We supply a big toy brand that reopens our price every year, and they want a small quadcopter camera drone for beginners to fly indoors at room temperature. The forward-looking camera should send live video to a phone by WiFi from 15 m away. With the sticks released the drone should hold its height, and the pilot should be able to see which end is the front. Plan on 200,000 a year. This is a cheap product and cost matters more than anything except that it flies properly, so avoid anything that adds minutes on the line.

Ready to fly it has to fit a 110 x 110 mm tray, 55 mm deep, and weigh no more than 35 g. We need about four minutes in the air per charge, and at full throttle at least a quarter more lift than weight. It charges from an ordinary USB-A port with a cable we put in the box, in an hour and a half at most. The customer changes the battery without tools. People will pull the charger out by its cord.

Children will lean on it: it should take 60 N pressed down on a table, even if it rocks on two feet. It will also drift into walls, so a 1 N push on its edge mustn't bring anything into the blades. Propellers and the other outside bits that break must be replaceable at home, with no soldering. Motors wear out, so our repair desk has to be able to change one without scrapping the body.

---

**What has to be carried**

The pieces add up to 30 g in flight: mouldings 12.8, motors 6.8, cell with its plug 5.7, boards and camera 3.5, small items 1.0. Hover therefore needs 30 / 4 = 7.5 gf per rotor. On the ground, 60 N on two diagonal feet is 30 N per leg. At a wall, one corner or one side of the guard may take the whole 1 N.

**1. Four rotors in an X, on a 48 mm square**

The guard reaches 25.35 mm from each shaft, so the craft is 48 + 2 x 25.35 = 98.7 mm wide. One arm pointing forward would put a leg in the camera's view. The 37 mm propellers leave 11 mm between discs.

**2. Small brushed motors driving the propellers directly**

- A geared motor could turn a larger propeller more slowly. But each millimetre of diameter adds two to the width, so the tray allows only about 42 mm. That doesn't pay for four gear pairs. Brushless motors would need four three-phase drives, too much for a cheap toy.
- I choose 6 x 15 mm coreless motors. They give 0.5 mN m per ampere above 0.15 A of friction: 0.3 mN m at a continuous 0.75 A, and about 0.4 at 1 A.
- I estimate 26 gf of lift per mN m. Hover takes 7.5 / 26 = 0.29 mN m of the 0.3 allowed. That is too close for an estimate: the lift must be measured, and mass cut if it falls short. Full throttle lifts 4 x 0.4 x 26 = 42 gf, 1.4 times the weight.
- At the permitted 35 g, hover would take 0.34 mN m, above the continuous rating. The real mass limit is 4 x 0.3 x 26 = 31 g, so the craft's walls must stay thin.
- Propellers are PA6. Their blind bore is 0.75 mm over its last 1.2 mm, on a 0.8 mm shaft, and held to ±0.03 mm so it always grips. The shaft meets the bore's floor with the hub 0.5 mm above the motor's nose. White in front and black behind show the heading.

**3. The cell between two boards, under the rotors' plane**

- One board for everything, with parts on one face, would need about 35 mm square; the body is only some 30 mm wide inside. So the flight board lies at the seam and the WiFi board under the cell, its parts facing down over five vents.
- The 17 x 26 x 7 mm cell slides in from behind. The boards are 10.7 mm apart; two 2 mm foam pads are squeezed 0.3 mm in all, hold the cell lightly, and give way if it swells.
- In flight the cell may come within 2 °C of its 60 °C limit. So a film thermistor, 0.5 mm thick, lies under the upper pad, which presses it onto the cell. Its leads are soldered to the underside of the flight board.
- The camera sits in a pocket under the WiFi board's nose. The pocket is the lowest part of the body, 11.5 mm above the floor.
- A barometer under open-cell foam senses height, shielded from light and wash.
- The WiFi antenna, a 31 mm quarter wave, hangs free below the belly, away from the cell.

**4. Motor current bypasses the switch**

The motors take 2.9 A in hover, and with the electronics the cell gives up to 4.7 A; its 25C rating allows 0.2 x 25 = 5 A. A slide switch for that would be large, so four MOSFETs switch the motors and a 0.5 A switch feeds only the electronics, which draw 0.3 A apart from short WiFi bursts. Motor plugs rated 2 A carry 1.1 A at most. Motor leads run inside the hollow arms.

**5. A body of two shells that traps the motors**

Both shells are ABS with 1 mm walls, joined at z = 33 mm by four screws. Each motor is pressed into a cup in the lower shell, and a turret in the upper one closes 0.15 mm above it. No glue is needed, so a worn motor pulls out.

**6. Outside pieces that press in**

- Legs and guard moulded with the shells would save five pieces, but a broken one would scrap a shell. They are separate, and grip on crushed ribs or corners.
- The guard is one frame round all four propellers. Four separate guards would leave 49 mm open on each side, where a chair leg or a child's finger reaches the blades. The closed band adds 0.4 g and saves three pieces on the line. A break costs the customer the whole frame, 1.4 g of ABS.
- A leg's foot stands 19.2 mm outside its tenon. At 30 N the tenon sees 30 x 19.2 / 18.6 mm³ = 31 MPa, and the leg's slope, 20 mm above the floor, 30 x 13.3 / 12 mm³ = 33 MPa, against about 40 for ABS.
- The guard band clears the blade tips by 5.9 mm. If one strut took the whole 1 N, it would see 1 x 8.2 / 0.42 mm³ = 20 MPa.
- Along each side the band spans 51 mm between struts. 1 N at the middle bends it with 7.6 N mm, which is 7.6 / 0.30 mm³ = 25 MPa. It gives about 4 mm there, where the blades pass 16 mm away.

**7. A door that also stores the connector**

The door is a dish. Shut, it leaves a pocket of 20 x 9 x 7 mm behind the cell for the mated battery connector, which is 12 mm long. Its hinge bar is moulded on and snaps into the shell; a steel pin would be one more piece and one more operation.

**8. The charger stays on the cable**

Built into the craft, a charging circuit and port would eat into the 1 g left below the 31 g limit. Instead a small case on the USB-A plug holds a linear charger set to 0.2 A. The battery is unplugged from the craft to charge, so the craft can't start on the cable.

**Making**

- Injection moulding suits every plastic piece at this volume: ABS for shells, door, legs, guard and charger case; PA6 for propellers; PVC for the cord's two ends.
- The shells part at the seam. The lower one needs a side core for the lens hole.
- Two propeller moulds, one per hand, each run in both colours.
- FR4 boards, machine placed and reflowed. Foam and sticker die cut.
- Bought: motors, cell, thermistor, camera, switch, connectors, USB plug, screws.

**Assembly**

1. Join camera and WiFi board, lower them into the bay, screw down, add a pad.
2. Press in the motors, like hands on each diagonal, and lay their leads in the arms.
3. Stick a pad under the flight board and solder the thermistor on over it; screw the board in and press on five plugs.
4. Fit the upper shell and drive four screws from below.
5. Snap in the door; press in legs, guard and propellers; slide in the cell.
6. Solder plug and cord to the charger board, and weld the case round them.

To change a motor, pull the propellers and legs, undo four screws and lift the upper shell.

**Check against the brief**

- Tray: met, 98.7 mm square and 50 mm high.
- Mass: met, 30 g.
- Lift reserve of a quarter: 1.4 times the weight by estimate; thrust to be tested.
- Four minutes: missed. 0.2 Ah / (2.9 + 0.3) A = 3.8 minutes, using the whole charge in steady hover; to be tested. Climbing takes more, so real flights will fall further short: the cell must grow, within the 1 g left and the hour and a half for charging. Its size, and the bay round it, have to be worked out.
- Charging: one hour at 0.2 A plus the tail, about 70 minutes by estimate; to be tested.
- Video at 15 m and height hold: to be tested.
- Heading: met by propeller colour.
- Battery change without tools: door and plug open by hand; tucking the leads into the pocket is tight, and to be tested.
- 60 N: not shown. The tenon's 31 MPa against about 40 leaves out the notch at its root, which needs a fillet; leg, socket, shells and the propeller hubs, which stand highest under the hand, with the motor end caps below them, are to be tested.
- 1 N at the edge: met by calculation, with about 1 mm of bend against 5.9 mm of gap at a strut, and 4 mm against 16 mm at the middle of a side.
- Pulling by the cord: to be tested.
- Home spares: legs and door pull out by hand, and the guard is eased up at each corner in turn, with the blades turned across the arms; propellers are a stiff pull, at an estimated 35 N. All these forces are to be tested. Missed for the WiFi antenna, which hangs outside but is soldered on.
- Motor change: met.
- Cost and line time: not worked out; the parts must be priced and the assembly steps timed before release.

**Weak spots**

- The cell may reach about 58 °C in flight in a 25 °C room, close to its 60 °C limit. Measure this first. When the thermistor reads 56 °C, the controller lands the drone: the cell gains about 33 / 3.8 = 9 °C a minute, so ten seconds of descent add 1.5 °C. From 25 °C that comes after 3.8 x 31 / 33 = 3.6 minutes, so the larger cell must also run cooler.
- The guard is slender to save mass. It fends off a brush with a wall, not a crash. From above and below a finger still reaches the blades. This stays open: the guard needs bars there, unless the buyer can show that a warning is enough for a toy.
- Switching off doesn't isolate the cell; only unplugging does. The drain through the MOSFETs, and what a shorted one would do, have to be worked out.

**Open points**

The model that follows doesn't have these yet, and they hold up its release:

- The larger cell, because the bay is moulded to its size.
- A WiFi antenna that plugs in or lies inside the body.
- A fillet at the root of each leg's tenon, with room for it at the socket's mouth.
- Guard bars above and below the blades, unless a warning is shown to be enough.

design.py (build123d, millimetres) builds the pieces and their assembly, and ends with product, the parts list, where each made piece names the folder of its shop programs. Its other words: bodies: what moves as one, the first standing still; joins: how the copies of a body hold; joints: a tree, each at 0 in the pose drawn; after: joints that move first; holds_by: the pair that keeps a setting, or hand, or load; stops: copies that meet at the end of a range; cables: drawn only; order: each copy with the way it comes from, and how far; show: about six seconds of the product at work; beside: lies by the product; limbs: a latch, tab or flap that bends as part of its piece; yearly: how many are made in a year; spec: the ratings, loads, sizes and flows of such a product; drives: what moves each axis; balances: it walks, flies, swims or balances; tolerances: datums, sizes and fits that matter, by piece. Part 1 of 2:

FILE: design.py
"""Palm-sized WiFi camera quadcopter with its USB charging cable."""

import math
from functools import cache

from build123d import *


# Airframe. The switch is at the rear (-y); heights are above the floor.
MOTOR_SPACING = 48
ARM = MOTOR_SPACING / math.sqrt(2)
WALL = 1.0
SEAM = 33
WAIST = 16.2
POD_R = 5.5
DRAFT = 1
# Moulded pegs, tenons and seats grip by ribs that stand CRUSH too proud on each side: twice the moulding scatter across.
FIT_PLAY, CRUSH, CRUSH_RIB_R = 0.04, 0.1, 0.15

# The upper shell rises from its rim like a pillow: over DOME_EASE it levels off, its arms sink by DOME_DROOP, and they sweep up again into the pods.
DOME_TOP, DOME_EASE, DOME_DROOP, DOME_SKIRT = 42.2, 10.5, 0.12, 0.5
DOME_BLEND, DOME_BLEND_REACH = 0.4, 6
# Level outlines of the lower shell: height, half waist, radius round the motors.
ARM_BOTTOM = 28
TRAY = [(ARM_BOTTOM, 13, 3.2), (28.8, 14.3, 3.5), (30, 15.3, 4), (31.4, 15.95, 4.9), (SEAM + 0.6, WAIST, POD_R)]
TRAY_ROOM = [(ARM_BOTTOM + WALL, 12.9, 2.3), (29.7, 13.8, 2.55), (30.6, 14.45, 3.05), (31.7, 15, 3.9), (SEAM + 1, WAIST - 0.9, POD_R - 1.1)]

# Motor: coreless 0615.
MOTOR_D, MOTOR_LENGTH, MOTOR_Z = 6, 15, 26
END_CAP_HEIGHT = 0.8
NOSE_D, NOSE_HEIGHT = 3.6, 3.4
SHAFT_D, SHAFT_OUT = 0.8, 4.4
# A propeller is pushed onto its plain shaft until the shaft's end meets the floor of its bore. A ground core pin holds the bore within BORE_SCATTER either way, so that it always grips.
PRESS, PRESS_LENGTH, BORE_PLAY, BORE_SCATTER = 0.05, 1.2, 0.02, 0.03

# Pods: a bell with a turret above the seam, a bowl with a cup below it.
BELL_R, BELL_SHOULDER_R, BELL_TOP = POD_R + 0.2, 5.25, 37.7
TURRET_BASE_R, TURRET_TOP_R, TURRET_TOP = 4.55, 3.9, 42.1
BOWL_BOTTOM = 30
TURRET_HOLE_D = 4.2
WINDOWS, WINDOW_WIDTH = 3, 2.4
UPPER_WINDOW_SILL, LOWER_WINDOW_TOP = 38.7, 29.5
CUP_R, CUP_BOTTOM = 4.15, 24.5
CUP_RIB_ANGLES, CUP_RIB_R = (60, 154, 206, 300), 0.3
WIRE_WAY_WIDTH, WIRE_WAY_REACH = 1.6, 4.5
LUG_AT, LUG_R, LUG_BOTTOM, LUG_TOP = 6.7, 1.7, 31.4, 35.4
PEG_D, PEG_OUT = 1.5, 0.8
# The peg is hexagonal: only its corners are crushed, and its flats leave them room, so that the lug is not burst.
PEG_CRUSH = 0.08

# Vents, two on each flank of each arm: inner end, outer end (along the arm, across it).
VENTS = [((22.4, 2.5), (21.1, 4.8)), ((25.3, 2.3), (24.5, 3.9))]
VENT_WIDTH = 1.0

# Screws: thread forming, 1.4 mm.
SCREW_D, PILOT_D, CLEARANCE_D = 1.4, 1.1, 1.6
HEAD_D, HEAD_HEIGHT = 2.7, 1.15
SHELL_SCREW_AT, SHELL_SCREW_SEAT, SHELL_SCREW_LENGTH = 19.3, 31.2, 5
# The boards' screws have low heads (JCIS No. 0, pan type 2), which stay 1.35 from the cell, under its pad.
BOARD_SCREW_LENGTH, BOARD_SCREW_HEAD, BOARD_SCREW_PITCH = 4, (2.5, 0.5), 0.5
BOSS_D, SOCKET_BOSS_D, SPIGOT = 3, 4.8, 0.7

# Battery bay, its mouth and the door.
BAY_WIDTH, BAY_BOTTOM, BAY_FRONT = 22.6, 18.3, 14.7
BAY_CORNER = 3
MOUTH_TOP, MOUTH_LEAN = 31.5, 7
HINGE_Y, HINGE_R, KNUCKLE_LENGTH = -13, 1.5, 8.4
# The door's bar snaps into the knuckle from below, and is just tight in it. It passes a lip in the middle of the rear jaw and one at each end of the front jaw, so that bar and knuckle both give.
BAR_D, BAR_GRIP, KNUCKLE_MOUTH = 1.4, 0.02, 1.86
LIP_REACH, LIP_DEPTH, LIP_LENGTH = 0.15, 0.5, 1  # the middle lip is twice as long
DOOR_LUG_R, DOOR_LUG_WIDTH = 1.2, 2.4
# Shut, the door leaves a pocket of 20 x 9 x 7 behind the cell, in which the mated connector lies crosswise with a loop of lead at each end.
DOOR_WIDTH, DOOR_HEIGHT, DOOR_DEPTH, DOOR_WALL, DOOR_GAP = 22, 13.05, 6.6, 1.1, 0.1
DOOR_DRAFT, DOOR_HEEL_R, DOOR_EDGE_R = 1.5, 2.6, 0.7
DOOR_OPEN, DOOR_FURTHER, LATCH_BEND = 183, 11, 6
TONGUE_WIDTH, TONGUE_ROOT, SLIT = 3.6, 9.2, 1
# The barb stands 0.5 behind the bridge over the mouth. Its ramp lies at 15 degrees to its path, and the tongue bends by 0.9 % to pass.
BARB, BARB_RAMP, BARB_BACK, BARB_NOSE = 0.8, 18, 15, 1.7
# A steeper lead at its tip keeps the blunt nose 0.3 under the bridge's edge, more than door and shell scatter together.
BARB_LEAD, BARB_LEAD_RAMP, BARB_LAND = 0.8, 30, 0.5
NAIL_RIDGE_X, NAIL_RIDGE = 5.2, (4, 1, 0.8)
DOOR_TAB_X, DOOR_TAB = 7.7, (2.4, 1.1)
BELLY_VENTS, BELLY_VENT, BELLY_VENT_PITCH, BELLY_VENT_Y = 5, (12.6, 1.4), 2.5, -3.3
# Two pairs of wedges lead the cell in and keep it off the walls.
GUIDE_Y, GUIDE_LAND, GUIDE_RAMP, GUIDE_TOP = (-8.6, 11.6), 0.8, 30, 26.5

# Camera, 8 x 8, in a pocket under the WiFi board's nose; its lens lies behind the wall.
CAMERA_SIZE, CAMERA_DEPTH, CAMERA_Y, CAMERA_PLAY = 8, 2.8, 11, 0.2
LENS_D, LENS_LENGTH, LENS_HOLE_D = 6.4, 2.3, 4.6
FLEX_ROOM, FLEX_SOCKET_Y, FLEX_SOCKET = 2.6, 1.4, (14, 3.8, 1)

# Cell and boards. The cell lies between two foam pads, which hold it lightly, take up its swelling, and cover the joints and screw heads that face it.
CELL = (17, 26, 7)
CELL_Y = 0.6
PAD, PAD_Y = (CELL[0], 24, 2), 1.4
# The upper pad presses a film thermistor onto the cell. Its two leads rise behind the pad to the flight board, clear of the switch's pins.
THERMISTOR, THERMISTOR_AT, THERMISTOR_PITCH = (3.6, 22, 0.5), (-5.5, -11.3), 1.8
BOARD_THICKNESS = 0.8
FLIGHT_BOARD_SIZE, FLIGHT_BOARD_Z, FLIGHT_BOARD_CORNER = 28.6, 32.2, 5.2
POST_X, POST_Y = 12, 4.8
BOARD_SCREWS = [(POST_X, POST_Y), (-POST_X, -POST_Y)]
WIFI_BOARD_REAR, WIFI_BOARD_TOP = -13, 21.5
WIFI_BOARD_FRONT, WIFI_BOARD_WAIST = 13.4, (20, 16.2)
WIFI_POST_X, WIFI_POST_Y = 8.1, 6.1
WIFI_SCREWS = [(WIFI_POST_X, WIFI_POST_Y), (-WIFI_POST_X, WIFI_POST_Y)]
BAROMETER_AT, FOAM = (0, -7.4), (4.6, 5.2, 2)
# The collar's window clears the BMP280, whose long side lies along x.
COLLAR_WINDOW, COLLAR_HEIGHT = (2.9, 2.4), 1.5
FOAM_CORNER = 0.8
# The power lead is soldered beside the cell, and comes down behind it through a corner that is cut from the flight board.
POWER_PADS, POWER_CUT = [(11.6, -1.2), (11.6, 1.2)], (4, -12.4)
WIFI_LINK_PADS, LINK_NOTCH = [(-9, y) for y in (1.6, 0, -1.6)], (2, 3.6)
RADIO_ANTENNA_PAD, WIFI_ANTENNA_PAD, ANTENNA_HOLE_D = (0, 13), (8.8, 1.5), 1.4

# Keyed board connectors, pressed on from above (JST ACH, 1.2 mm pitch, 2 A): width round the contacts, length, height.
HEADER_PITCH, HEADER, HEADER_WALL, HEADER_FLOOR = 1.2, (1.8, 4.3, 1.4), 0.7, 0.25
MOTOR_SOCKET_AT, LINK_SOCKET_X = (9, 9.05), -8.8

# Slide switch.
SWITCH_BODY, SWITCH_Y = (7, 2.8, 2.4), -12.4
KNOB, KNOB_Z, SWITCH_TRAVEL = (1.8, 2.9, 1.6), 1.5, 2
SWITCH_PINS = [(x, SWITCH_Y + SWITCH_BODY[1] / 2) for x in (-2.5, 0, 2.5)]
SWITCH_TABS = [(x, SWITCH_Y - 0.7) for x in (-3.1, 3.1)]
SWITCH_OPENING_WIDTH, SWITCH_SILL, SWITCH_LINTEL = 4.4, 33.5, 35.8

# Legs. Rows: height, distance from the centre, half length along the arm, half thickness.
LEG_TOP = 26.4
LEG = [(0, 41.4, 2.6, 2.5), (0.8, 41.4, 3.05, 2.9), (1.8, 40.9, 2.6, 2.3), (3.2, 39.9, 1.9, 1.65), (6, 38.4, 1.95, 1.55), (9.5, 36.4, 2.3, 1.55),
       (15, 32.4, 2.9, 1.65), (20, 28.1, 3.4, 1.8), (23.4, 24.9, 3.8, 1.9), (LEG_TOP, 22.2, 4.1, 2)]
TENON_AT, TENON, TENON_DRAFT = 22.2, (7.6, 2.4, 5.2), 0.7
TENON_STEP_AT, TENON_STEP, TENON_RIBS = 21.9, 3.2, (22.7, 24.3)

# Guard: one closed band on four corners. Strut rows: radius from the motor shaft, height, half depth, half width. The saddle leans on the pod, so that the peg takes no bending.
GUARD_R, GUARD_Z, GUARD_BAND, GUARD_ANGLE = 24.9, 46.5, (0.9, 2.4), 42
STRUT = [(5.9, 36.7, 1.2, 0.8), (8.5, 36.9, 1.1, 0.68), (11.5, 37.7, 1, 0.6), (16, 39.7, 0.88, 0.6), (20.5, 42.4, 0.75, 0.6), (23.2, 44.6, 0.66, 0.6), (GUARD_R, 46.2, 0.62, 0.6)]
SADDLE_R, SADDLE_LEAN, SADDLE_WALL, SADDLE_ANGLE, SADDLE_TOP = 5.48, 5.8, 1.1, 52, 37.9

# Propellers. Blade rows: radius, half chord. The section is cambered, and as thin as nylon fills: crown and hollow are shares of the half chord.
HUB_D, HUB_HEIGHT, HUB_Z, HUB_DIMPLE = 3.8, 5.1, 44.9, (1.2, 0.5)
BLADE = [(1, 1.3), (3, 2.1), (6, 2.85), (9.5, 3.45), (13, 3.75), (15.5, 3.65), (17.2, 3.2), (18.1, 2.4), (18.5, 1.5)]
BLADE_Z, BLADE_PITCH, BLADE_ROOT_EASE = 2.5, 17, 4.5
BLADE_EDGE, BLADE_CROWN, BLADE_HOLLOW, BLADE_ROOT_CROWN = 0.25, 0.14, 0.03, 1.5
# Rotors: name, direction of the arm, turn seen from above (1 is anticlockwise), angle of the blades.
ROTORS = [("front right", 45, 1, 84), ("front left", 135, -1, 120), ("rear left", 225, 1, 56), ("rear right", 315, -1, 14)]

# Two-pin battery connectors, 2.0 mm pitch (Molex 51005 and 51006): width, thickness, length.
CONTACT_PITCH = 2
PLUG, PLUG_DEPTH, PLUG_KEY = (4.4, 3.2, 8), 4, 0.7
SOCKET = (5.4, 4.2, 8)
BOOT, BOOT_TAIL = (8.1, 6.9, 10), 5

# Charger. USB-A plug to USB 2.0: shell 12 x 4.5, latch windows 2.5 x 2.
USB_SHELL, USB_OUT, USB_IN, USB_SHEET = (12, 4.5), 14.3, 4.5, 0.3
USB_CONTACTS, USB_PLAY = (-3.5, -1, 1, 3.5), 0.04
USB_LUG_X, USB_LUG_Y, USB_LUG_HOLE_D, USB_RIB_X = 6.3, 5.15, 1.1, 3.9
CASE_LENGTH, CASE_WIDTH, CASE_HEIGHT, CASE_TAIL_R, CASE_EDGE_R = 35.3, 15.6, 8.6, 3.2, 1
CASE_PEGS, CASE_PEG_D, WELD_RIDGE = (11, 25), 1.2, 0.3
CHARGER_BOARD, CHARGER_BOARD_X = (26.4, 13), 17.8
CORD_PADS = [(29.3, -1.2), (29.3, 1.2)]
LAMP_AT, LAMP_HOLE_D = (14.4, -0.4), 1.6
THUMB_REST_X, THUMB_REST = 20, (10.5, 6, 0.25)
STICKER_D, STICKER_X, STICKER_THICKNESS = 12, 12.4, 0.1
CORD_D, RELIEF_NECK_D, RELIEF_LENGTH = 2, 4, 6.3

UP = (Align.CENTER, Align.CENTER, Align.MIN)
DOWN = (Align.CENTER, Align.CENTER, Align.MAX)
MOUTH = Plane(origin=(0, HINGE_Y, BAY_BOTTOM), x_dir=(1, 0, 0), z_dir=(0, math.cos(math.radians(MOUTH_LEAN)), math.sin(math.radians(MOUTH_LEAN))))
BAY_FLOOR = BAY_BOTTOM + WALL
FLIGHT_BOARD_TOP = FLIGHT_BOARD_Z + BOARD_THICKNESS
WIFI_BOARD_Z = WIFI_BOARD_TOP - BOARD_THICKNESS
CAMERA_Z = WIFI_BOARD_Z - CAMERA_SIZE / 2
CHIN_FLOOR = WIFI_BOARD_Z - CAMERA_SIZE - CAMERA_PLAY
CELL_Z = (WIFI_BOARD_TOP + FLIGHT_BOARD_Z - CELL[2]) / 2
CELL_GUIDE_X = CELL[0] / 2 + 0.2
BORE_DEPTH = MOTOR_Z + MOTOR_LENGTH + NOSE_HEIGHT + SHAFT_OUT - HUB_Z


def arms(distance=0):
    """The four arms' frames, x pointing outward, at a distance from the centre."""
    return PolarLocations(distance, 4, 45)


def lean(height, angle=DRAFT):
    return height * math.tan(math.radians(angle))


def post(d, bottom, top, draft=DRAFT):
    """A round boss or core on the z axis, of diameter d at its top; a positive draft widens it downward."""
    with BuildPart() as part:
        with Locations((0, 0, bottom)):
            Cone(d / 2 + lean(top - bottom, draft), d / 2, top - bottom, align=UP)
    return part.part


def crush_rib(length, radius=CRUSH_RIB_R):
    """A round rib along +z, whose pointed end is its lead-in."""
    with BuildPart() as part:
        with BuildSketch(Plane.XZ):
            Polygon((0, 0), (radius, 0), (radius, length - 0.6), (radius / 3, length), (0, length), align=None)
        revolve(axis=Axis.Z)
    return part.part


def even(rows, count):
    """Rows at even steps, on curves through the given ones that never overshoot, so that a loft doesn't bulge."""
    steps = [math.sqrt(math.dist(a, b)) for a, b in zip(rows, rows[1:])]
    rates = [[(v - u) / h for u, v in zip(a, b)] for a, b, h in zip(rows, rows[1:], steps)]
    slopes = [rates[0], *([2 * p * q / (p + q) if p * q > 0 else 0 for p, q in zip(a, b)] for a, b in zip(rates, rates[1:])), rates[-1]]
    out = []
    for i in range(count):
        s, k = i * sum(steps) / (count - 1), 0
        while k < len(steps) - 1 and s > steps[k]:
            s, k = s - steps[k], k + 1
        t, h = s / steps[k], steps[k]
        out.append([(1 + 2 * t) * (1 - t) ** 2 * a + t * (1 - t) ** 2 * h * p + t * t * (3 - 2 * t) * b + t * t * (t - 1) * h * q
                    for a, b, p, q in zip(rows[k], rows[k + 1], slopes[k], slopes[k + 1])])
    return out


def flank(waist, radius):
    """The hollow arc on the +y side that touches two pods: its radius, and where it touches the right one."""
    side = MOTOR_SPACING / 2
    arc = (side ** 2 + (waist - side) ** 2 - radius ** 2) / (2 * (radius + side - waist))
    pod = Vector(side, side)
    return arc, pod + (Vector(0, waist + arc) - pod) * (radius / (arc + radius))


def quarter_outline(waist, radius):
    """A quarter of the X-shaped plan: round one pod, then along the flank to the next."""
    _, touch = flank(waist, radius)
    tip = Vector(1, 1).normalized() * (ARM + radius)
    return Edge.make_three_point_arc((touch.Y, touch.X), tip, touch), Edge.make_three_point_arc(touch, (0, waist), (-touch.X, touch.Y))


def tray(rows):
    with BuildPart() as part:
        for z, waist, radius in even(rows, 8):
            with BuildSketch(Plane.XY.offset(z)):
                make_face([edge.rotate(Axis.Z, turn) for turn in range(0, 360, 90) for edge in quarter_outline(waist, radius)])
        loft()
    return part.part


def dome_rise(x, y):
    """Height of the dome over its skirt, as a share of the whole. Round the outer side of a pod it is a body of revolution."""
    x, y = sorted((abs(x), abs(y)))
    arc, touch = flank(WAIST, POD_R)
    pod = Vector(MOTOR_SPACING / 2, MOTOR_SPACING / 2)
    off = Vector(x, y) - pod
    blend = 1 + DOME_BLEND * math.exp(-(off.length / DOME_BLEND_REACH) ** 4)
    if off.cross(touch - pod).Z > 0:
        x, y, _ = pod + (touch - pod) * (off.length / POD_R)
    rise = blend * (1 - DOME_DROOP * (x * x + y * y) / ARM ** 2)
    for along, across in ((y, x), (-y, x), (x, y), (-x, y)):
        inside = max(math.hypot(WAIST + arc - along, across) - arc, 0)
        rise *= math.sqrt(math.tanh(inside / DOME_EASE) / math.tanh(WAIST / DOME_EASE))
    return rise


def dome(inset):
    """The upper shell's body, lofted through rings from the rim to the crown; inset by a wall, it is the room inside."""
    base = SEAM - DOME_SKIRT

    def on_skin(p):
        return Vector(p.X, p.Y, base + (DOME_TOP - base) * dome_rise(p.X, p.Y))

    def under_skin(p):
        east, north = Vector(0.001, 0), Vector(0, 0.001)
        return on_skin(p) - (on_skin(p + east) - on_skin(p - east)).cross(on_skin(p + north) - on_skin(p - north)).normalized() * inset

    def plan(share):
        """A quarter of a ring seen from above, from waist to waist; as its share of the rim's size falls, the X rounds off to a circle."""
        inward = 2.5 * (1 - share ** 8)
        pod, side = quarter_outline(WAIST - inward, POD_R - inward)
        points = [(side @ (k / 12)).rotate(Axis.Z, -90) for k in range(6, 12)] + [pod @ (k / 6) for k in range(6)] + [side @ (k / 12) for k in range(6)]
        circle = [Vector(WAIST - inward, 0).rotate(Axis.Z, 5 * k) for k in range(18)]
        return [(c + (p - c) * share) * share for p, c in zip(points, circle)]

    rim = plan(1)
    inward = [(rim[k + 1] if k < 17 else rim[0].rotate(Axis.Z, 90)) - (rim[k - 1] if k else rim[-1].rotate(Axis.Z, -90)) for k in range(18)]
    rings = [[p + way.normalized().rotate(Axis.Z, 90) * inset + Vector(0, 0, base) for p, way in zip(rim, inward)]]
    rings += [[under_skin(p) for p in plan(math.cos(math.radians(angle)))] for angle in range(6, 85, 6)]
    rings.append([Vector(0.3, 0, DOME_TOP - inset - 0.002).rotate(Axis.Z, 5 * k) for k in range(18)])
    return Solid.make_loft([Wire(Edge.make_spline([p.rotate(Axis.Z, turn) for turn in range(0, 360, 90) for p in ring], periodic=True, parameters=list(range(73))))
                            for ring in rings])


def turret():
    """The top of a pod."""
    with BuildPart() as part:
        with BuildSketch(Plane.XZ) as profile:
            Polygon((0, SEAM - 0.7), (BELL_R + 0.05, SEAM - 0.7), (BELL_SHOULDER_R, BELL_TOP - 0.5), (TURRET_BASE_R, BELL_TOP + 0.2), (TURRET_TOP_R, TURRET_TOP), (0, TURRET_TOP), align=None)
            fillet(profile.vertices().filter_by(lambda corner: corner.X > 1 and corner.Y > SEAM), 0.8)
        revolve(axis=Axis.Z)
    return part.part


@cache
def upper_skin():
    with BuildPart() as part:
        add(dome(0))
        with arms(ARM):
            add(turret())
        with arms(ARM + LUG_AT):
            add(post(2 * LUG_R - 0.1, SEAM - 0.4, LUG_TOP))
    return part.part


@cache
def upper_room():
    """The hollow of the upper shell, with the screw bosses standing in it."""
    motor_top = MOTOR_Z + MOTOR_LENGTH
    with BuildPart() as part:
        add(dome(WALL))
        with arms(ARM):
            add(post(MOTOR_D + 0.12, SEAM + 1, motor_top + 0.15, 3))
            add(post(2 * (BELL_R - WALL) - 1, SEAM - 0.8, 36.4, 7.5))
        with arms(SHELL_SCREW_AT):
            add(post(BOSS_D + 0.15, SEAM, TURRET_TOP - 3, -0.7), mode=Mode.SUBTRACT)
            add(post(PILOT_D - 0.03, SEAM - 0.5, SHELL_SCREW_SEAT + SHELL_SCREW_LENGTH + 0.7, 0.5))
    return part.part


def upper_window():
    """A round-bottomed window in a turret, open to the top."""
    with BuildPart() as part:
        with BuildSketch(Plane.YZ.offset(MOTOR_D / 2 - 0.1)):
            with Locations((0, UPPER_WINDOW_SILL + 2.5)):
                SlotOverall(5, WINDOW_WIDTH, rotation=90)
        extrude(amount=2.5)
    return part.part


@cache
def upper_openings():
    """Turret windows, shaft holes, vents and the guard's peg holes."""
    with BuildPart() as pod:
        with PolarLocations(0, WINDOWS):
            add(upper_window())
        with Locations((0, 0, TURRET_TOP - 1.5)):
            Cylinder(TURRET_HOLE_D / 2, 2, align=UP)
        with Locations((LUG_AT, 0, SEAM - 1)):
            Cylinder(PEG_D / 2, LUG_TOP - SEAM + 2, align=UP)
    with BuildPart() as vents:
        with BuildSketch(Plane.XY.offset(SEAM + 1.2)):
            for inner, outer in VENTS:
                for flank in (1, -1):
                    a, b = (Vector(along, flank * across) for along, across in (inner, outer))
                    SlotCenterPoint((a + b) / 2, b, VENT_WIDTH)
        extrude(amount=5)
    with BuildPart() as part:
        with arms(ARM):
            add(pod.part)
        with arms():
            add(vents.part)
    return part.part


@cache
def switch_opening():
    with BuildPart() as part:
        with Locations((0, -WAIST + 0.5, SWITCH_LINTEL)):
            Box(SWITCH_OPENING_WIDTH, 4, SWITCH_LINTEL - SEAM + 1, align=DOWN)
    return part.part


@cache
def spigots():
    """The ends of the upper shell's bosses, which locate it in the lower shell."""
    with BuildPart() as part:
        with arms(SHELL_SCREW_AT):
            with Locations((0, 0, SEAM)):
                Cone(BOSS_D / 2 - 0.15, BOSS_D / 2 - 0.05, SPIGOT, align=DOWN)
                Cylinder(PILOT_D / 2 + 0.05, SPIGOT, align=DOWN, mode=Mode.SUBTRACT)
    return part.part


def make_upper_shell():
    with BuildPart() as part:
        add(upper_skin())
        split(bisect_by=Plane.XY.offset(SEAM), keep=Keep.TOP)
        add(upper_openings(), mode=Mode.SUBTRACT)
        add(switch_opening(), mode=Mode.SUBTRACT)
        add(upper_room(), mode=Mode.SUBTRACT)
        add(spigots())
    return part.part


def bay_box(inset, bottom, top):
    """The battery bay, cut off at its leaning mouth; inset by a wall, it is the room inside."""
    with BuildPart() as part:
        with BuildSketch(Plane.XY.offset(bottom)):
            with Locations((0, BAY_FRONT - inset)):
                RectangleRounded(BAY_WIDTH - 2 * inset, 40, BAY_CORNER - inset, align=(Align.CENTER, Align.MAX))
        extrude(amount=top - bottom, taper=-DRAFT)
        fillet(part.edges().group_by(Axis.Z)[0], 1.5 - inset)
        split(bisect_by=MOUTH, keep=Keep.TOP)
    return part.part


def chin_box(inset):
    """The bulge under the bay's nose that holds the camera and the fold of its flex."""
    bottom = CHIN_FLOOR - WALL + inset
    front, rear = BAY_FRONT - 0.17 - inset, CAMERA_Y - CAMERA_DEPTH - FLEX_ROOM - WALL + inset
    with BuildPart() as part:
        with BuildSketch(Plane.XY.offset(bottom)):
            with Locations((0, front)):
                RectangleRounded(CAMERA_SIZE + 2 * (CAMERA_PLAY + WALL - inset), front - rear, 1.5 - inset, align=(Align.CENTER, Align.MAX))
        extrude(amount=BAY_FLOOR + 0.7 * inset - 0.05 - bottom, taper=-DRAFT)
        fillet(part.edges().group_by(Axis.Z)[0], 1.15 - inset)
    return part.part


def cup():
    """The bottom of a pod: a bowl on a cup, with the bulge of its wire way and a recess between its three feet."""
    with BuildPart() as part:
        add(post(2 * BELL_R + 0.04, BOWL_BOTTOM, SEAM + 0.7, -3))
        fillet(part.edges().group_by(Axis.Z)[0], 1)
        with BuildSketch(Plane.XY.offset(CUP_BOTTOM)):
            Circle(CUP_R)
            with Locations((-WIRE_WAY_REACH / 2 - 0.5, 0)):
                RectangleRounded(WIRE_WAY_REACH + 1, WIRE_WAY_WIDTH + 2 * WALL, 1.2)
        extrude(amount=6.3, taper=-2)
        with Locations((0, 0, CUP_BOTTOM)):
            Cone(MOTOR_D / 2 + 0.2, MOTOR_D / 2, MOTOR_Z - WALL - CUP_BOTTOM, align=UP, mode=Mode.SUBTRACT)
    return part.part


def leg_pad():
    """The pad under an arm on which its leg seats."""
    _, at, half_length, half_thickness = LEG[-1]
    with BuildPart() as part:
        with BuildSketch(Plane.XY.offset(LEG_TOP)):
            with Locations((at + half_length + 0.7, 0)):
                SlotOverall(2 * half_length + 4.8, 2 * half_thickness + 0.6, align=(Align.MAX, Align.CENTER))
        extrude(amount=ARM_BOTTOM - LEG_TOP + 0.9, taper=-5)
    return part.part


@cache
def knuckle_slot():
    """The knuckle's bore, and the flared mouth with three staggered lips through which the door's bar snaps into it."""
    bore, flare, lip = (BAR_D - BAR_GRIP) / 2, KNUCKLE_MOUTH / 2, BAR_D / 2 - LIP_REACH
    hinge = Plane(origin=(0, HINGE_Y, BAY_BOTTOM), x_dir=(0, 1, 0), z_dir=(1, 0, 0))
    with BuildPart() as part:
        with BuildSketch(hinge):
            Polygon((-bore, 0), (-flare, -HINGE_R), (flare, -HINGE_R), (bore, 0), align=None)
        extrude(amount=KNUCKLE_LENGTH / 2, both=True)
        for x, side in ((0, -1), (KNUCKLE_LENGTH / 2, 1), (-KNUCKLE_LENGTH / 2, 1)):
            with BuildSketch(hinge.offset(x)):
                Polygon((side * lip, 0), (side * lip, -LIP_DEPTH), (side * flare, -HINGE_R), (side * flare, 0), align=None)
            extrude(amount=LIP_LENGTH, both=True, mode=Mode.SUBTRACT)
        with BuildSketch(hinge):
            Circle(bore)
        extrude(amount=KNUCKLE_LENGTH / 2, both=True)
    return part.part


@cache
def knuckle():
    with BuildPart() as part:
        with BuildSketch(Plane.YZ):
            with Locations((HINGE_Y, BAY_BOTTOM)):
                Circle(HINGE_R)
                Rectangle(HINGE_R + 0.8, WALL, align=Align.MIN)
        extrude(amount=KNUCKLE_LENGTH / 2, both=True)
        add(knuckle_slot(), mode=Mode.SUBTRACT)
    return part.part


@cache
def lower_skin():
    with BuildPart() as part:
        add(bay_box(0, BAY_BOTTOM, 30.4))
        with Locations((0, HINGE_Y + HINGE_R + 0.25, BAY_BOTTOM + HINGE_R + 0.2)):
            Box(BAY_WIDTH + 2, 5, 4, align=(Align.CENTER, Align.MAX, Align.MAX), mode=Mode.SUBTRACT)
        add(chin_box(0))
        with Locations(*WIFI_SCREWS):
            add(post(BOSS_D - 0.1, WIFI_BOARD_TOP - BOARD_SCREW_LENGTH - 1.3, BAY_BOTTOM + 0.5, -DRAFT))
        add(tray(TRAY))
        with arms(ARM):
            add(cup())
        with arms():
            add(leg_pad())
        with arms(ARM + LUG_AT):
            add(post(2 * LUG_R, LUG_BOTTOM, SEAM + 0.4, -DRAFT))
    return part.part


def bay_fittings():
    """On the bay's right side: the cell's two wedges, two posts for the WiFi board, and a stop behind the camera."""
    wall_x = BAY_WIDTH / 2 - WALL / 2
    ramp = (wall_x - CELL_GUIDE_X) / math.tan(math.radians(GUIDE_RAMP))
    with BuildPart() as part:
        with BuildSketch(Plane.XY.offset(BAY_FLOOR - 0.2)):
            with Locations(*((0, y) for y in GUIDE_Y)):
                Polygon((CELL_GUIDE_X, -GUIDE_LAND), (wall_x, -GUIDE_LAND - ramp), (wall_x, 0), (CELL_GUIDE_X, 0), align=None)
        extrude(amount=GUIDE_TOP - BAY_FLOOR + 0.2, taper=0.6)
        with BuildSketch(Plane.XY.offset(WIFI_BOARD_Z)):
            with Locations(*((WIFI_POST_X - BOSS_D / 2 + 0.1, y) for y in (WIFI_POST_Y, -WIFI_POST_Y))):
                SlotOverall(2 * BOSS_D, BOSS_D - 0.2, align=(Align.MIN, Align.CENTER))
        extrude(amount=BAY_FLOOR - 0.2 - WIFI_BOARD_Z, taper=-DRAFT)
        with BuildSketch(Plane.XY.offset(CHIN_FLOOR - 0.2)):
            with Locations((CAMERA_SIZE / 2 - 0.8, CAMERA_Y - CAMERA_DEPTH - CAMERA_PLAY / 2)):
                Rectangle(1.6, 0.9, align=(Align.MIN, Align.MAX))
        extrude(amount=CAMERA_SIZE / 2 + 1, taper=DRAFT)
    return part.part


def tenon_block(play, past=0):
    """A leg's tenon, in its arm's frame; with no play, and running past at both ends, it is the socket."""
    length, width, height = TENON
    grow = 2 * lean(past, TENON_DRAFT) - play
    with BuildPart() as part:
        with BuildSketch(Plane.XY.offset(LEG_TOP - past)):
            with Locations((TENON_AT + (length + grow) / 2, 0)):
                SlotOverall(length + grow + past / 2, width + grow, align=(Align.MAX, Align.CENTER))
        extrude(amount=height + 2 * past, taper=TENON_DRAFT)
        with Locations((TENON_STEP_AT + play / 2, 0, LEG_TOP + TENON_STEP + past / 2)):
            Box(length, 2 * width, height, align=(Align.MAX, Align.CENTER, Align.MIN), mode=Mode.SUBTRACT)
    return part.part


@cache
def lower_room():
    """The hollow of the lower shell, with its bosses, posts and ribs standing in it."""
    with BuildPart() as pod:
        with BuildSketch(Plane.XZ):
            bore, floor = (MOTOR_D + FIT_PLAY) / 2, BOWL_BOTTOM + WALL
            Polygon((0, MOTOR_Z), (bore, MOTOR_Z), (bore, MOTOR_Z + 2.9), (bore + 0.06, floor - 1.1), (bore + 0.7, floor), (BELL_R - WALL - 0.2, floor), (BELL_R - WALL + 0.1, SEAM + 1.3), (0, SEAM + 1.3), align=None)
        revolve(axis=Axis.Z)
        with BuildSketch(Plane.XY.offset(MOTOR_Z - WALL - 0.01)):
            with Locations((0.8, 0)):
                RectangleRounded(WIRE_WAY_REACH + 0.8, WIRE_WAY_WIDTH, 0.5, align=(Align.MAX, Align.CENTER))
        extrude(amount=6.4, taper=-DRAFT)
        for angle in CUP_RIB_ANGLES:
            with Locations(Rot(0, 0, angle) * Pos(MOTOR_D / 2 - CRUSH + CUP_RIB_R, 0, MOTOR_Z)):
                add(crush_rib(3.4, CUP_RIB_R), mode=Mode.SUBTRACT)
    with BuildPart() as sockets:
        with Locations((SHELL_SCREW_AT, 0)):
            add(post(SOCKET_BOSS_D, ARM_BOTTOM, SEAM - 0.1))
        with BuildSketch(Plane.XY.offset(ARM_BOTTOM)):
            with Locations((TENON_AT + TENON[0] / 2 + WALL, 0)):
                SlotOverall(TENON[0] - 0.2, TENON[1] + 2 * WALL, align=(Align.MAX, Align.CENTER))
        extrude(amount=LEG_TOP + TENON[2] + 0.2 - ARM_BOTTOM, taper=DRAFT)
        with Locations((SHELL_SCREW_AT, 0, SEAM - SPIGOT)):
            Cone(BOSS_D / 2 - 0.05, BOSS_D / 2 + 0.1, 1, align=UP, mode=Mode.SUBTRACT)
    with BuildPart() as part:
        add(tray(TRAY_ROOM))
        with arms():
            add(sockets.part, mode=Mode.SUBTRACT)
        with GridLocations(2 * POST_X, 2 * POST_Y, 2, 2):
            add(post(BOSS_D - 0.2, ARM_BOTTOM, FLIGHT_BOARD_Z), mode=Mode.SUBTRACT)
        with Locations(*BOARD_SCREWS):
            add(post(PILOT_D, ARM_BOTTOM, FLIGHT_BOARD_Z + 0.5, -0.5))
        with arms(ARM):
            add(pod.part)
        add(bay_box(WALL, BAY_FLOOR, MOUTH_TOP))
        add(chin_box(WALL))
        add([bay_fittings(), bay_fittings().mirror(Plane.YZ)], mode=Mode.SUBTRACT)
        with Locations(*WIFI_SCREWS):
            add(post(PILOT_D, WIFI_BOARD_TOP - BOARD_SCREW_LENGTH - 0.6, WIFI_BOARD_Z + 0.5, -0.5))
    return part.part


@cache
def lower_windows():
    """Three windows in each cup, open to the bottom."""
    with BuildPart() as window:
        with BuildSketch(Plane.XY.offset(LOWER_WINDOW_TOP)):
            with Locations((MOTOR_D / 2 - 0.3, 0)):
                Rectangle(2.6, WINDOW_WIDTH - 0.45, align=(Align.MIN, Align.CENTER))
        extrude(amount=CUP_BOTTOM - LOWER_WINDOW_TOP - 0.2, taper=-3.5)
    with BuildPart() as part:
        with arms(ARM):
            with PolarLocations(0, WINDOWS):
                add(window.part)
    return part.part


@cache
def lower_openings():
    """Screw wells, leg sockets, the guard's peg holes, the bay's mouth, vents under the WiFi processor, and the antenna's hole."""
    with BuildPart() as arm:
        with Locations((SHELL_SCREW_AT, 0)):
            add(post(HEAD_D + 0.25, LEG_TOP - 0.5, SHELL_SCREW_SEAT))
            with Locations((0, 0, SHELL_SCREW_SEAT)):
                Cylinder(CLEARANCE_D / 2, SEAM - SHELL_SCREW_SEAT, align=UP)
        add(tenon_block(0, 0.5))
        with Locations((ARM + LUG_AT, 0, LUG_BOTTOM - 1)):
            Cylinder(PEG_D / 2 + 0.1, SEAM - LUG_BOTTOM + 2, align=UP)
    with BuildPart() as mouth:
        with BuildSketch(Plane.XY.offset(MOUTH_TOP)):
            with Locations((0, HINGE_Y - 4)):
                Rectangle(BAY_WIDTH - 2 * WALL + 0.2, 10)
        extrude(amount=ARM_BOTTOM - MOUTH_TOP - 0.5, taper=-DRAFT)
    with BuildPart() as door_way:
        with BuildSketch(Plane.XY.offset(MOUTH_TOP)):
            with Locations((0, HINGE_Y - 4)):
                Rectangle(DOOR_WIDTH + 0.3, 10)
        extrude(amount=LEG_TOP - MOUTH_TOP - 0.5, taper=-DRAFT)
        split(bisect_by=MOUTH, keep=Keep.BOTTOM)
    with BuildPart() as part:
        with arms():
            add(arm.part)
        add([mouth.part, door_way.part])
        with BuildSketch(Plane.XY.offset(BAY_FLOOR + 0.1)):
            with Locations((0, BELLY_VENT_Y)):
                with GridLocations(BELLY_VENT_PITCH, 1, BELLY_VENTS, 1):
                    SlotOverall(*BELLY_VENT, rotation=90)
            with Locations(WIFI_ANTENNA_PAD):
                Circle(ANTENNA_HOLE_D / 2)
        extrude(amount=-WALL - 0.3, taper=-4)
    return part.part


@cache
def lens_hole():
    with BuildPart() as part:
        with BuildSketch(Plane.XZ.offset(-CAMERA_Y - LENS_LENGTH)):
            with Locations((0, CAMERA_Z)):
                Circle(LENS_HOLE_D / 2)
        extrude(amount=-2 * WALL)
    return part.part


@cache
def switch_sill():
    """The tab of the lower shell that closes the switch opening from below."""
    with BuildPart() as part:
        with Locations((0, -WAIST + WALL / 2 - 0.02, SEAM)):
            Box(SWITCH_OPENING_WIDTH - 0.2, WALL - 0.2, SWITCH_SILL - SEAM, align=UP)
    return part.part


def make_lower_shell():
    with BuildPart() as part:
        add(lower_skin())
        split(bisect_by=Plane.XY.offset(SEAM), keep=Keep.BOTTOM)
        add(lower_windows(), mode=Mode.SUBTRACT)
        add(lower_openings(), mode=Mode.SUBTRACT)
        add(lower_room(), mode=Mode.SUBTRACT)
        add(lens_hole(), mode=Mode.SUBTRACT)
        add(switch_sill())
        add(knuckle())
    return part.part


def door_dish(inset):
    """The door's body, its rim on the hinge plane and its hinge on the x axis; inset by a wall, it is the hollow."""
    bottom = HINGE_R + 0.2 + inset
    with BuildPart() as part:
        with BuildSketch(Plane.XZ.offset(DOOR_GAP)):
            with Locations((0, bottom)):
                Rectangle(DOOR_WIDTH - 2 * inset, DOOR_HEIGHT - inset - bottom, align=(Align.CENTER, Align.MIN))
        extrude(amount=DOOR_DEPTH - DOOR_GAP - inset, taper=DOOR_DRAFT)
        fillet(part.edges().group_by(Axis.Y)[0].sort_by(Axis.Z)[0], DOOR_HEEL_R - inset)
        if not inset:
            fillet(part.edges().group_by(Axis.Y)[0].sort_by(Axis.Z)[1:], DOOR_EDGE_R)
    return part.part


@cache
def door_skin():
    top, under, crest = DOOR_HEIGHT, DOOR_HEIGHT - DOOR_WALL, DOOR_HEIGHT + BARB
    with BuildPart() as part:
        add(door_dish(0))
        with BuildSketch(Plane.YZ, mode=Mode.PRIVATE) as lug:
            Circle(DOOR_LUG_R)
            with Locations((-DOOR_GAP, 0)):
                Rectangle(DOOR_LUG_R - DOOR_GAP, HINGE_R + 0.6, align=(Align.MAX, Align.MIN))
        for side in (1, -1):
            extrude(Pos(side * (KNUCKLE_LENGTH / 2 + 0.2)) * lug.sketch, amount=side * DOOR_LUG_WIDTH)
        Cylinder(BAR_D / 2, KNUCKLE_LENGTH + DOOR_LUG_WIDTH, rotation=(0, 90, 0))
        with BuildSketch(Plane.YZ):
            knee = crest - lean(BARB_NOSE - BARB_LEAD - DOOR_GAP, BARB_RAMP)
            nose = knee - lean(BARB_LEAD, BARB_LEAD_RAMP)
            Polygon((-0.5, under), (0.4, under), (BARB_NOSE, nose - BARB_LAND), (BARB_NOSE, nose), (BARB_NOSE - BARB_LEAD, knee), (DOOR_GAP, crest), (-DOOR_GAP, crest),
                    (-DOOR_GAP - lean(BARB + 0.1, BARB_BACK), top - 0.1), align=None)
        extrude(amount=TONGUE_WIDTH / 2, both=True)
        with Locations(*((side * DOOR_TAB_X, -DOOR_GAP, top) for side in (1, -1))):
            Box(*DOOR_TAB, DOOR_WALL, align=(Align.CENTER, Align.MIN, Align.MAX))
        width, thickness, height = NAIL_RIDGE
        with BuildSketch(Plane.YZ, mode=Mode.PRIVATE) as ridge:
            face, back = thickness - DOOR_DEPTH, 0.05 - DOOR_DEPTH
            Polygon((-0.3, under + 0.3), (-0.3, top - 0.03), (face, top + 0.04), (face, top + height), (back + 0.3, top + height), (back, under + 0.3), align=None)
        for side in (1, -1):
            extrude(Pos(side * NAIL_RIDGE_X) * ridge.sketch, amount=width / 2, both=True)
    return part.part


@cache
def door_slits():
    """The slits that free the latch tongue."""
    with BuildPart() as part:
        with BuildSketch(Plane.XZ):
            with Locations(*((side * (TONGUE_WIDTH + SLIT) / 2, TONGUE_ROOT + 4) for side in (1, -1))):
                SlotOverall(8, SLIT, rotation=90)
        extrude(amount=DOOR_DEPTH + 0.5)
    return part.part


def make_battery_door():
    with BuildPart() as part:
        add(door_skin())
        add(door_dish(DOOR_WALL), mode=Mode.SUBTRACT)
        add(door_slits(), mode=Mode.SUBTRACT)
    return part.part


def make_leg():
    """Built in its arm's frame, standing on the floor."""
    with BuildPart() as part:
        for z, at, half_length, half_thickness in even(LEG, 28):
            with BuildSketch(Plane.XY.offset(z)):
                with Locations((at, 0)):
                    RectangleRounded(2 * half_length, 2 * half_thickness, 0.88 * half_thickness)
        loft()
        add(tenon_block(FIT_PLAY))
        chamfer(part.edges().group_by(Axis.Z)[-1], 0.3)
        crest = TENON[1] / 2 + CRUSH - lean(TENON_STEP / 2, TENON_DRAFT)
        with Locations(*((at, side * (crest - CRUSH_RIB_R), LEG_TOP) for at in TENON_RIBS for side in (1, -1))):
            add(crush_rib(TENON_STEP))
    return part.part


def guard_strut():
    rows = even(STRUT, 14)
    with BuildPart() as part:
        for k, (radius, z, half_depth, half_width) in enumerate(rows):
            before, after = rows[max(k - 1, 0)], rows[min(k + 1, len(rows) - 1)]
            steep = math.hypot(1, (after[1] - before[1]) / (after[0] - before[0]))
            with BuildSketch(Plane.YZ.offset(radius)):
                with Locations((0, z)):
                    Ellipse(half_depth * steep + 0.02, half_width, rotation=90)
        loft()
    return part.part


def guard_corner():
    """The guard's peg, saddle and struts at one pod, built round its motor's axis, x pointing outward."""
    with BuildPart() as hub:
        Cylinder(LUG_R, SADDLE_TOP - LUG_TOP, align=UP)
        fillet(hub.edges().group_by(Axis.Z)[-1], 0.7)
    with BuildPart() as part:
        with BuildSketch(Plane.XZ.rotated((0, 0, -SADDLE_ANGLE))) as saddle:
            with Locations((SADDLE_R + SADDLE_WALL, LUG_TOP)):
                Rectangle(SADDLE_WALL + 0.5, SADDLE_TOP - LUG_TOP + 0.2, align=(Align.MAX, Align.MIN))
            chamfer(saddle.vertices().group_by(Axis.Y)[-1].sort_by(Axis.X)[-1], 0.4)
        revolve(axis=Axis.Z, revolution_arc=2 * SADDLE_ANGLE)
        with Locations((LUG_AT, 0, LUG_TOP)):
            add(hub.part)
        with Locations((0, 0, LUG_TOP)):
            Cone(SADDLE_R, SADDLE_R - lean(4, SADDLE_LEAN), 4, align=UP, mode=Mode.SUBTRACT)
        with PolarLocations(0, 3, -GUARD_ANGLE, 2 * GUARD_ANGLE, endpoint=True):
            add(guard_strut())
        with BuildSketch(Plane.XY.offset(LUG_TOP)):
            with Locations((LUG_AT, 0)):
                RegularPolygon(PEG_D / 2 + PEG_CRUSH, 6)
        extrude(amount=LUG_BOTTOM - PEG_OUT - LUG_TOP, taper=0.55)
        chamfer(part.edges().group_by(Axis.Z)[0], 0.3)
    return part.part


def make_guard():
    """One closed band round all four propellers, carried by a corner at each pod."""
    inner, outer = GUARD_R - GUARD_BAND[0] / 2, GUARD_R + GUARD_BAND[0] / 2
    with BuildPart() as part:
        with BuildSketch(Plane.XY.offset(GUARD_Z - GUARD_BAND[1] / 2)):
            RectangleRounded(MOTOR_SPACING + 2 * outer, MOTOR_SPACING + 2 * outer, outer)
            RectangleRounded(MOTOR_SPACING + 2 * inner, MOTOR_SPACING + 2 * inner, inner, mode=Mode.SUBTRACT)
        extrude(amount=GUARD_BAND[1])
        levels = part.edges().group_by(Axis.Z)
        fillet([*levels[0], *levels[-1]], 0.3)
        with arms(ARM):
            add(guard_corner())
    return part.part


def blade_slope(radius, hand):
    """Rise of the chord toward +y on the +x blade: constant pitch, eased toward the hub."""
    return hand * BLADE_PITCH / (2 * math.pi * math.hypot(radius, BLADE_ROOT_EASE))


def propeller(hand):
    with BuildPart() as blade:
        for radius, half in even(BLADE, 24):
            rise, edge = half * blade_slope(radius, hand), BLADE_EDGE / 2
            crown = BLADE_CROWN * half + BLADE_ROOT_CROWN / (radius + 1)
            with BuildSketch(Plane.YZ.offset(radius)):
                with BuildLine():
                    top = ThreePointArc((-half, BLADE_Z - rise + edge), (0, BLADE_Z + edge + crown), (half, BLADE_Z + rise + edge))
                    under = ThreePointArc((-half, BLADE_Z - rise - edge), (0, BLADE_Z - edge + BLADE_HOLLOW * half), (half, BLADE_Z + rise - edge))
                    Line(top @ 0, under @ 0)
                    Line(top @ 1, under @ 1)
                make_face()
        loft()
    with BuildPart() as part:
        with BuildSketch(Plane.XZ) as hub:
            tight, guide, rim = (SHAFT_D - PRESS) / 2, (SHAFT_D + BORE_PLAY) / 2, HUB_D / 2
            dimple, floor, step = HUB_DIMPLE[0] / 2, HUB_HEIGHT - HUB_DIMPLE[1], BORE_DEPTH - PRESS_LENGTH
            Polygon((guide + 0.25, 0), (rim - 0.05, 0), (rim, BLADE_Z), (rim - 0.05, HUB_HEIGHT), (dimple + 0.05, HUB_HEIGHT), (dimple, floor), (0, floor),
                    (0, BORE_DEPTH), (tight, BORE_DEPTH), (tight, step), (guide, step - 0.2), (guide, 0.3), align=None)
            fillet(hub.vertices().group_by(Axis.Y)[-1].sort_by(Axis.X)[-1], 0.8)
        revolve(axis=Axis.Z)
        with PolarLocations(0, 2):
            add(blade.part)
    return part.part


def make_propeller_cw():
    return propeller(-1)


def make_propeller_ccw():
    return propeller(1)


def make_motor_can():
    """Steel can with its front bush, and the magnet on its bearing tube."""
    outer, inner, bore, top = MOTOR_D / 2, MOTOR_D / 2 - 0.3, SHAFT_D / 2 + 0.02, MOTOR_LENGTH
    magnet, tube = 1.85, 0.9
    with BuildPart() as part:
        with BuildSketch(Plane.XZ):
            Polygon((inner, END_CAP_HEIGHT), (outer, END_CAP_HEIGHT), (outer, top - 0.2), (outer - 0.2, top), (NOSE_D / 2, top), (NOSE_D / 2, top + NOSE_HEIGHT - 0.3),
                    (NOSE_D / 2 - 0.3, top + NOSE_HEIGHT), (bore, top + NOSE_HEIGHT), (bore, 4.2), (tube, 4.2), (tube, 4.8), (magnet, 4.8), (magnet, top - 1.5),
                    (tube, top - 1.5), (tube, top - 0.5), (inner, top - 0.5), align=None)
        revolve(axis=Axis.Z)
    return part.part


def make_motor_end_cap():
    """Plastic cap that carries the brushes."""
    with BuildPart() as part:
        Cylinder(MOTOR_D / 2 - 0.05, END_CAP_HEIGHT, align=UP)
        Cylinder(MOTOR_D / 2 - 0.3, 2.6, align=UP)
        with Locations((0, 0, 1.2)):
            Cylinder(MOTOR_D / 2 - 0.9, 2, align=UP, mode=Mode.SUBTRACT)
            with GridLocations(1, 1.6, 1, 2):
                Box(4.2, 0.12, 1.2, align=UP)
    return part.part


def make_motor_rotor():
    """Shaft, commutator and the self-supporting copper cup."""
    shaft, top = SHAFT_D / 2, MOTOR_LENGTH + NOSE_HEIGHT + SHAFT_OUT
    with BuildPart() as part:
        with BuildSketch(Plane.XZ):
            Polygon((0, 1.25), (shaft, 1.25), (shaft, 1.5), (0.7, 1.5), (0.7, 3), (2.5, 3), (2.5, 13.8), (2.05, 13.8), (2.05, 3.8), (0.9, 3.8), (0.9, 4.15),
                    (shaft, 4.15), (shaft, top - 0.15), (shaft - 0.15, top), (0, top), align=None)
        revolve(axis=Axis.Z)
    return part.part


def flight_board_outline():
    a, b = FLIGHT_BOARD_SIZE / 2, FLIGHT_BOARD_SIZE / 2 - FLIGHT_BOARD_CORNER
    return [(a, -b), (a, b), (b, a), (-b, a), (-a, b), (-a, -b), (-b, -a), (b, -a)]


def make_flight_board():
    with BuildPart() as part:
        with BuildSketch():
            Polygon(*flight_board_outline(), align=None)
            with Locations(*BOARD_SCREWS):
                Circle(CLEARANCE_D / 2, mode=Mode.SUBTRACT)
            with Locations(POWER_CUT):
                RectangleRounded(FLIGHT_BOARD_SIZE / 2, FLIGHT_BOARD_CORNER, 0.6, align=(Align.MIN, Align.MAX), mode=Mode.SUBTRACT)
            with Locations((-FLIGHT_BOARD_SIZE / 2, 0)):
                RectangleRounded(2 * LINK_NOTCH[0], LINK_NOTCH[1], 0.6, mode=Mode.SUBTRACT)
        extrude(amount=BOARD_THICKNESS)
    return part.part


def make_wifi_board():
    """As wide as the cell at its ends, which pass between the wedges, and wider where it lies on its posts."""
    with BuildPart() as part:
        with BuildSketch() as outline:
            with Locations((0, WIFI_BOARD_REAR)):
                Rectangle(CELL[0], WIFI_BOARD_FRONT - WIFI_BOARD_REAR, align=(Align.CENTER, Align.MIN))
            Rectangle(*WIFI_BOARD_WAIST)
            fillet(outline.vertices(), 0.6)
            with Locations(*WIFI_SCREWS):
                Circle(CLEARANCE_D / 2, mode=Mode.SUBTRACT)
        extrude(amount=BOARD_THICKNESS)
    return part.part


def make_camera():
    """Sensor and lens holder, looking along +y from the holder's face."""
    with BuildPart() as part:
        Box(CAMERA_SIZE, CAMERA_DEPTH, CAMERA_SIZE, align=(Align.CENTER, Align.MAX, Align.CENTER))
        with BuildSketch(Plane.XZ):
            Circle(LENS_D / 2)
        extrude(amount=-LENS_LENGTH)
        with Locations(Plane.XZ.offset(-LENS_LENGTH)):
            Cone(1.4, 0.6, 0.5, align=UP, mode=Mode.SUBTRACT)
    return part.part

def header_plug(ways, less=0):
    """Its leads leave toward -y; a wing on each side, near that end, lets it in one way round only."""
    width, length, height = HEADER[0] + ways * HEADER_PITCH - 2 * HEADER_WALL - less, HEADER[1], HEADER[2]
    with BuildPart() as part:
        with BuildSketch(Plane.XY.offset(HEADER_FLOOR)):
            with Locations((0, -length / 2)):
                Rectangle(width, length - HEADER_WALL, align=(Align.CENTER, Align.MIN))
            with Locations((0, -length / 4)):
                Rectangle(width + HEADER_WALL, 0.8 - less)
        extrude(amount=height - HEADER_FLOOR)
    return part.part


def header(ways):
    with BuildPart() as part:
        Box(HEADER[0] + ways * HEADER_PITCH, *HEADER[1:], align=UP)
        add(header_plug(ways, 0.02), mode=Mode.SUBTRACT)
    return part.part


def make_motor_socket():
    return header(2)


def make_motor_plug():
    return header_plug(2)


def make_link_socket():
    return header(3)


def make_link_plug():
    return header_plug(3)


def make_switch_body():
    with BuildPart() as part:
        Box(*SWITCH_BODY, align=UP)
        with Locations((0, -SWITCH_BODY[1] / 2, KNOB_Z)):
            Box(KNOB[0] + SWITCH_TRAVEL, 1, KNOB[2] + 0.06, mode=Mode.SUBTRACT)
        with Locations((0, 0, KNOB_Z)):
            Box(KNOB[0] + 2 * SWITCH_TRAVEL + 0.3, SWITCH_BODY[1] - 0.8, KNOB[2] - 0.3, mode=Mode.SUBTRACT)
            Box(KNOB[0] + SWITCH_TRAVEL, SWITCH_BODY[1] - 0.8, KNOB[2] + 0.06, mode=Mode.SUBTRACT)
    return part.part


def make_switch_slider():
    with BuildPart() as part:
        with Locations((0, -SWITCH_BODY[1] / 2 + 0.5, KNOB_Z)):
            Box(KNOB[0], KNOB[1] + 0.5, KNOB[2], align=(Align.CENTER, Align.MAX, Align.CENTER))
        fillet(part.edges().group_by(Axis.Y)[0], 0.35)
        with Locations((0, 0, KNOB_Z)):
            Box(KNOB[0] + SWITCH_TRAVEL, SWITCH_BODY[1] - 0.86, KNOB[2] - 0.36)
    return part.part


def make_cell():
    """Pouch with its protection strip, under filament tape whose threads show as ridges."""
    with BuildPart() as part:
        Box(*CELL, align=UP)
        fillet(part.edges(), 0.9)
        with Locations((0, -CELL[1] / 2, CELL[2] / 2)):
            with GridLocations(1.15, 1, 13, 1):
                Box(0.25, 0.16, CELL[2] - 1.8)
    return part.part


def foam_block(size):
    with BuildPart() as part:
        with BuildSketch():
            RectangleRounded(size[0], size[1], FOAM_CORNER)
        extrude(amount=size[2])
    return part.part


def make_cell_pad():
    return foam_block(PAD)


def make_thermistor():
    """It lies on the cell, its rear end on y = 0, with its leads bent up to the flight board."""
    with BuildPart() as part:
        Box(*THERMISTOR, align=(Align.CENTER, Align.MIN, Align.MIN))
        with Locations((0, 0.3, 0)):
            with GridLocations(THERMISTOR_PITCH, 1, 2, 1):
                Box(0.5, 0.3, FLIGHT_BOARD_Z - CELL_Z - CELL[2], align=UP)
    return part.part


def make_barometer_collar():
    """Adhesive on both faces: it carries the plain open-cell foam clear of the sensor's vent."""
    with BuildPart() as part:
        with BuildSketch():
            RectangleRounded(*FOAM[:2], FOAM_CORNER)
            RectangleRounded(*COLLAR_WINDOW, FOAM_CORNER / 2, mode=Mode.SUBTRACT)
        extrude(amount=COLLAR_HEIGHT)
    return part.part


def make_barometer_foam():
    return foam_block(FOAM)


def keyed_section(less=0):
    """Two cut corners let the plug in one way round only; the red lead is on +x."""
    with BuildSketch() as sketch:
        Rectangle(PLUG[0] - less, PLUG[1] - less)
        chamfer(sketch.vertices().group_by(Axis.Y)[0], PLUG_KEY)
    return sketch.sketch


def make_battery_plug():
    """Its tip is on z = 0, and its leads leave at the top."""
    width, thickness, length = PLUG
    with BuildPart() as part:
        extrude(keyed_section(), amount=length)
        chamfer(part.edges().group_by(Axis.Z)[0], 0.3)
        with Locations((0, 0, length)):
            Box(width + 1, thickness, 0.9, align=DOWN)
        with Locations((0, thickness / 2, length - 1)):
            Box(1, 0.9, length - PLUG_DEPTH - 1.2, align=DOWN)
        with GridLocations(CONTACT_PITCH, 1, 2, 1):
            Box(0.6, 0.6, 3.4, align=UP, mode=Mode.SUBTRACT)
            with Locations((0, 0, length)):
                Box(1.4, 1.6, 1.5, align=DOWN, mode=Mode.SUBTRACT)
    return part.part


def make_socket():
    """Its mouth is on z = 0, and its leads leave at the bottom."""
    with BuildPart() as part:
        Box(*SOCKET, align=DOWN)
        extrude(keyed_section(0.02), amount=-PLUG_DEPTH, mode=Mode.SUBTRACT)
        with Locations((0, 0, -PLUG_DEPTH)):
            with GridLocations(CONTACT_PITCH, 1, 2, 1):
                Box(0.6, 0.6, 3, align=UP)
    return part.part


def make_power_socket():
    """Its broad face shows a notch at the mouth and the windows of its two contacts' lances."""
    with BuildPart() as part:
        add(make_socket())
        with Locations((0, SOCKET[1] / 2, 0)):
            Box(PLUG[0] - 2 * PLUG_KEY, SOCKET[1] - PLUG[1] + 0.2, 1.6, align=DOWN, mode=Mode.SUBTRACT)
        with Locations((0, SOCKET[1] / 2, -PLUG_DEPTH - 1)):
            with GridLocations(CONTACT_PITCH, 1, 2, 1):
                Box(1.1, 0.8, 1.6, align=DOWN, mode=Mode.SUBTRACT)
    return part.part


def ribbed_tail(start, length, first_d, last_d):
    """A cord's bend relief along +z: three round ribs on a tapering sleeve."""
    with BuildPart() as part:
        with BuildSketch(Plane.XZ):
            Polygon((0, start), (first_d / 2 - 0.5, start), (last_d / 2 - 0.4, start + length), (0, start + length), align=None)
            for k in range(3):
                radius = (first_d + (last_d - first_d) * k / 2) / 2
                with Locations((radius, start + (k + 0.7) * (length - 0.3) / 3)):
                    RectangleRounded(1.2, 1.1, 0.45, align=(Align.MAX, Align.CENTER))
        revolve(axis=Axis.Z)
    return part.part


@cache
def boot_skin():
    width, thickness, length = BOOT
    with BuildPart() as part:
        for z, less, corner in ((0, 0, 0.6), (2, 0, 0.6), (2.8, 0.35, 0.7), (length - 1.5, 0.45, 0.8), (length, 1.7, 1.2)):
            with BuildSketch(Plane.XY.offset(-z)):
                RectangleRounded(width - less, thickness - 0.7 * less, corner)
        loft(ruled=True)
        add(ribbed_tail(length, BOOT_TAIL, 5.4, 4.4), rotation=(180, 0, 0))
    return part.part


def make_socket_boot():
    """Moulded over the charger's socket and the end of the cord."""
    with BuildPart() as part:
        add(boot_skin())
        Box(*SOCKET, align=DOWN, mode=Mode.SUBTRACT)
        Cylinder(CORD_D / 2, BOOT[2] + BOOT_TAIL, align=DOWN, mode=Mode.SUBTRACT)
    return part.part


def make_strain_relief():
    """Along +z from the case's tail; its flange sits behind the wall."""
    with BuildPart() as part:
        add(ribbed_tail(0, RELIEF_LENGTH, 5.6, 4.2))
        Cylinder(RELIEF_NECK_D / 2, WALL + 0.6, align=DOWN)
        with Locations((0, 0, -WALL - 0.5)):
            Box(RELIEF_NECK_D + 3, RELIEF_NECK_D + 0.2, 1.2, align=DOWN)
        Cylinder(CORD_D / 2, 20, mode=Mode.SUBTRACT)
    return part.part


def case_body(inset):
    """One half of the charger's case, on z = 0 and along +x from its front; inset by a wall, it is the hollow."""
    with BuildPart() as part:
        with BuildSketch():
            with Locations((CASE_LENGTH / 2, 0)):
                Rectangle(CASE_LENGTH - 2 * inset, CASE_WIDTH - 2 * inset)
        extrude(amount=CASE_HEIGHT / 2 - 1.15 * inset, taper=1.5)
        fillet(part.edges().group_by(Axis.Z)[-1].sort_by(Axis.X)[-1], CASE_TAIL_R - inset)
        rim = part.faces().sort_by(Axis.Z)[0].edges()
        fillet([edge for edge in part.edges() if edge not in rim and abs(edge.center().Y) > 1 or edge.center().X < 2 and edge.center().Z > 1], CASE_EDGE_R - inset / 2)
    return part.part


@cache
def case_ports():
    """The openings for the USB plug and the strain relief."""
    with BuildPart() as part:
        with Locations((WALL / 2, 0, 0)):
            Box(WALL + 0.6, USB_SHELL[0] + 0.2, USB_SHELL[1] + USB_PLAY)
        with Locations((CASE_LENGTH - WALL, 0, 0)):
            Cylinder(RELIEF_NECK_D / 2, 2 * WALL + 1, rotation=(0, 90, 0))
    return part.part


@cache
def case_room(top):
    """The hollow with a rib that bears on the plug's shell, and two posts that hold the board; the bottom's posts are bored for the top's pegs."""
    with BuildPart() as part:
        add(case_body(WALL))
        with Locations((USB_RIB_X, 0, (USB_SHELL[1] + USB_PLAY) / 2)):
            Box(0.8, CASE_WIDTH, CASE_HEIGHT / 2, align=UP, mode=Mode.SUBTRACT)
        with Locations(*((x, 0) for x in CASE_PEGS)):
            add(post(CASE_PEG_D + (0.7 if top else 2.1), BOARD_THICKNESS / 2 + 0.05 * top, CASE_HEIGHT / 2, -DRAFT), mode=Mode.SUBTRACT)
            if not top:
                Cylinder(CASE_PEG_D / 2 + 0.06, CASE_HEIGHT / 2 - WALL, align=UP)
    return part.part
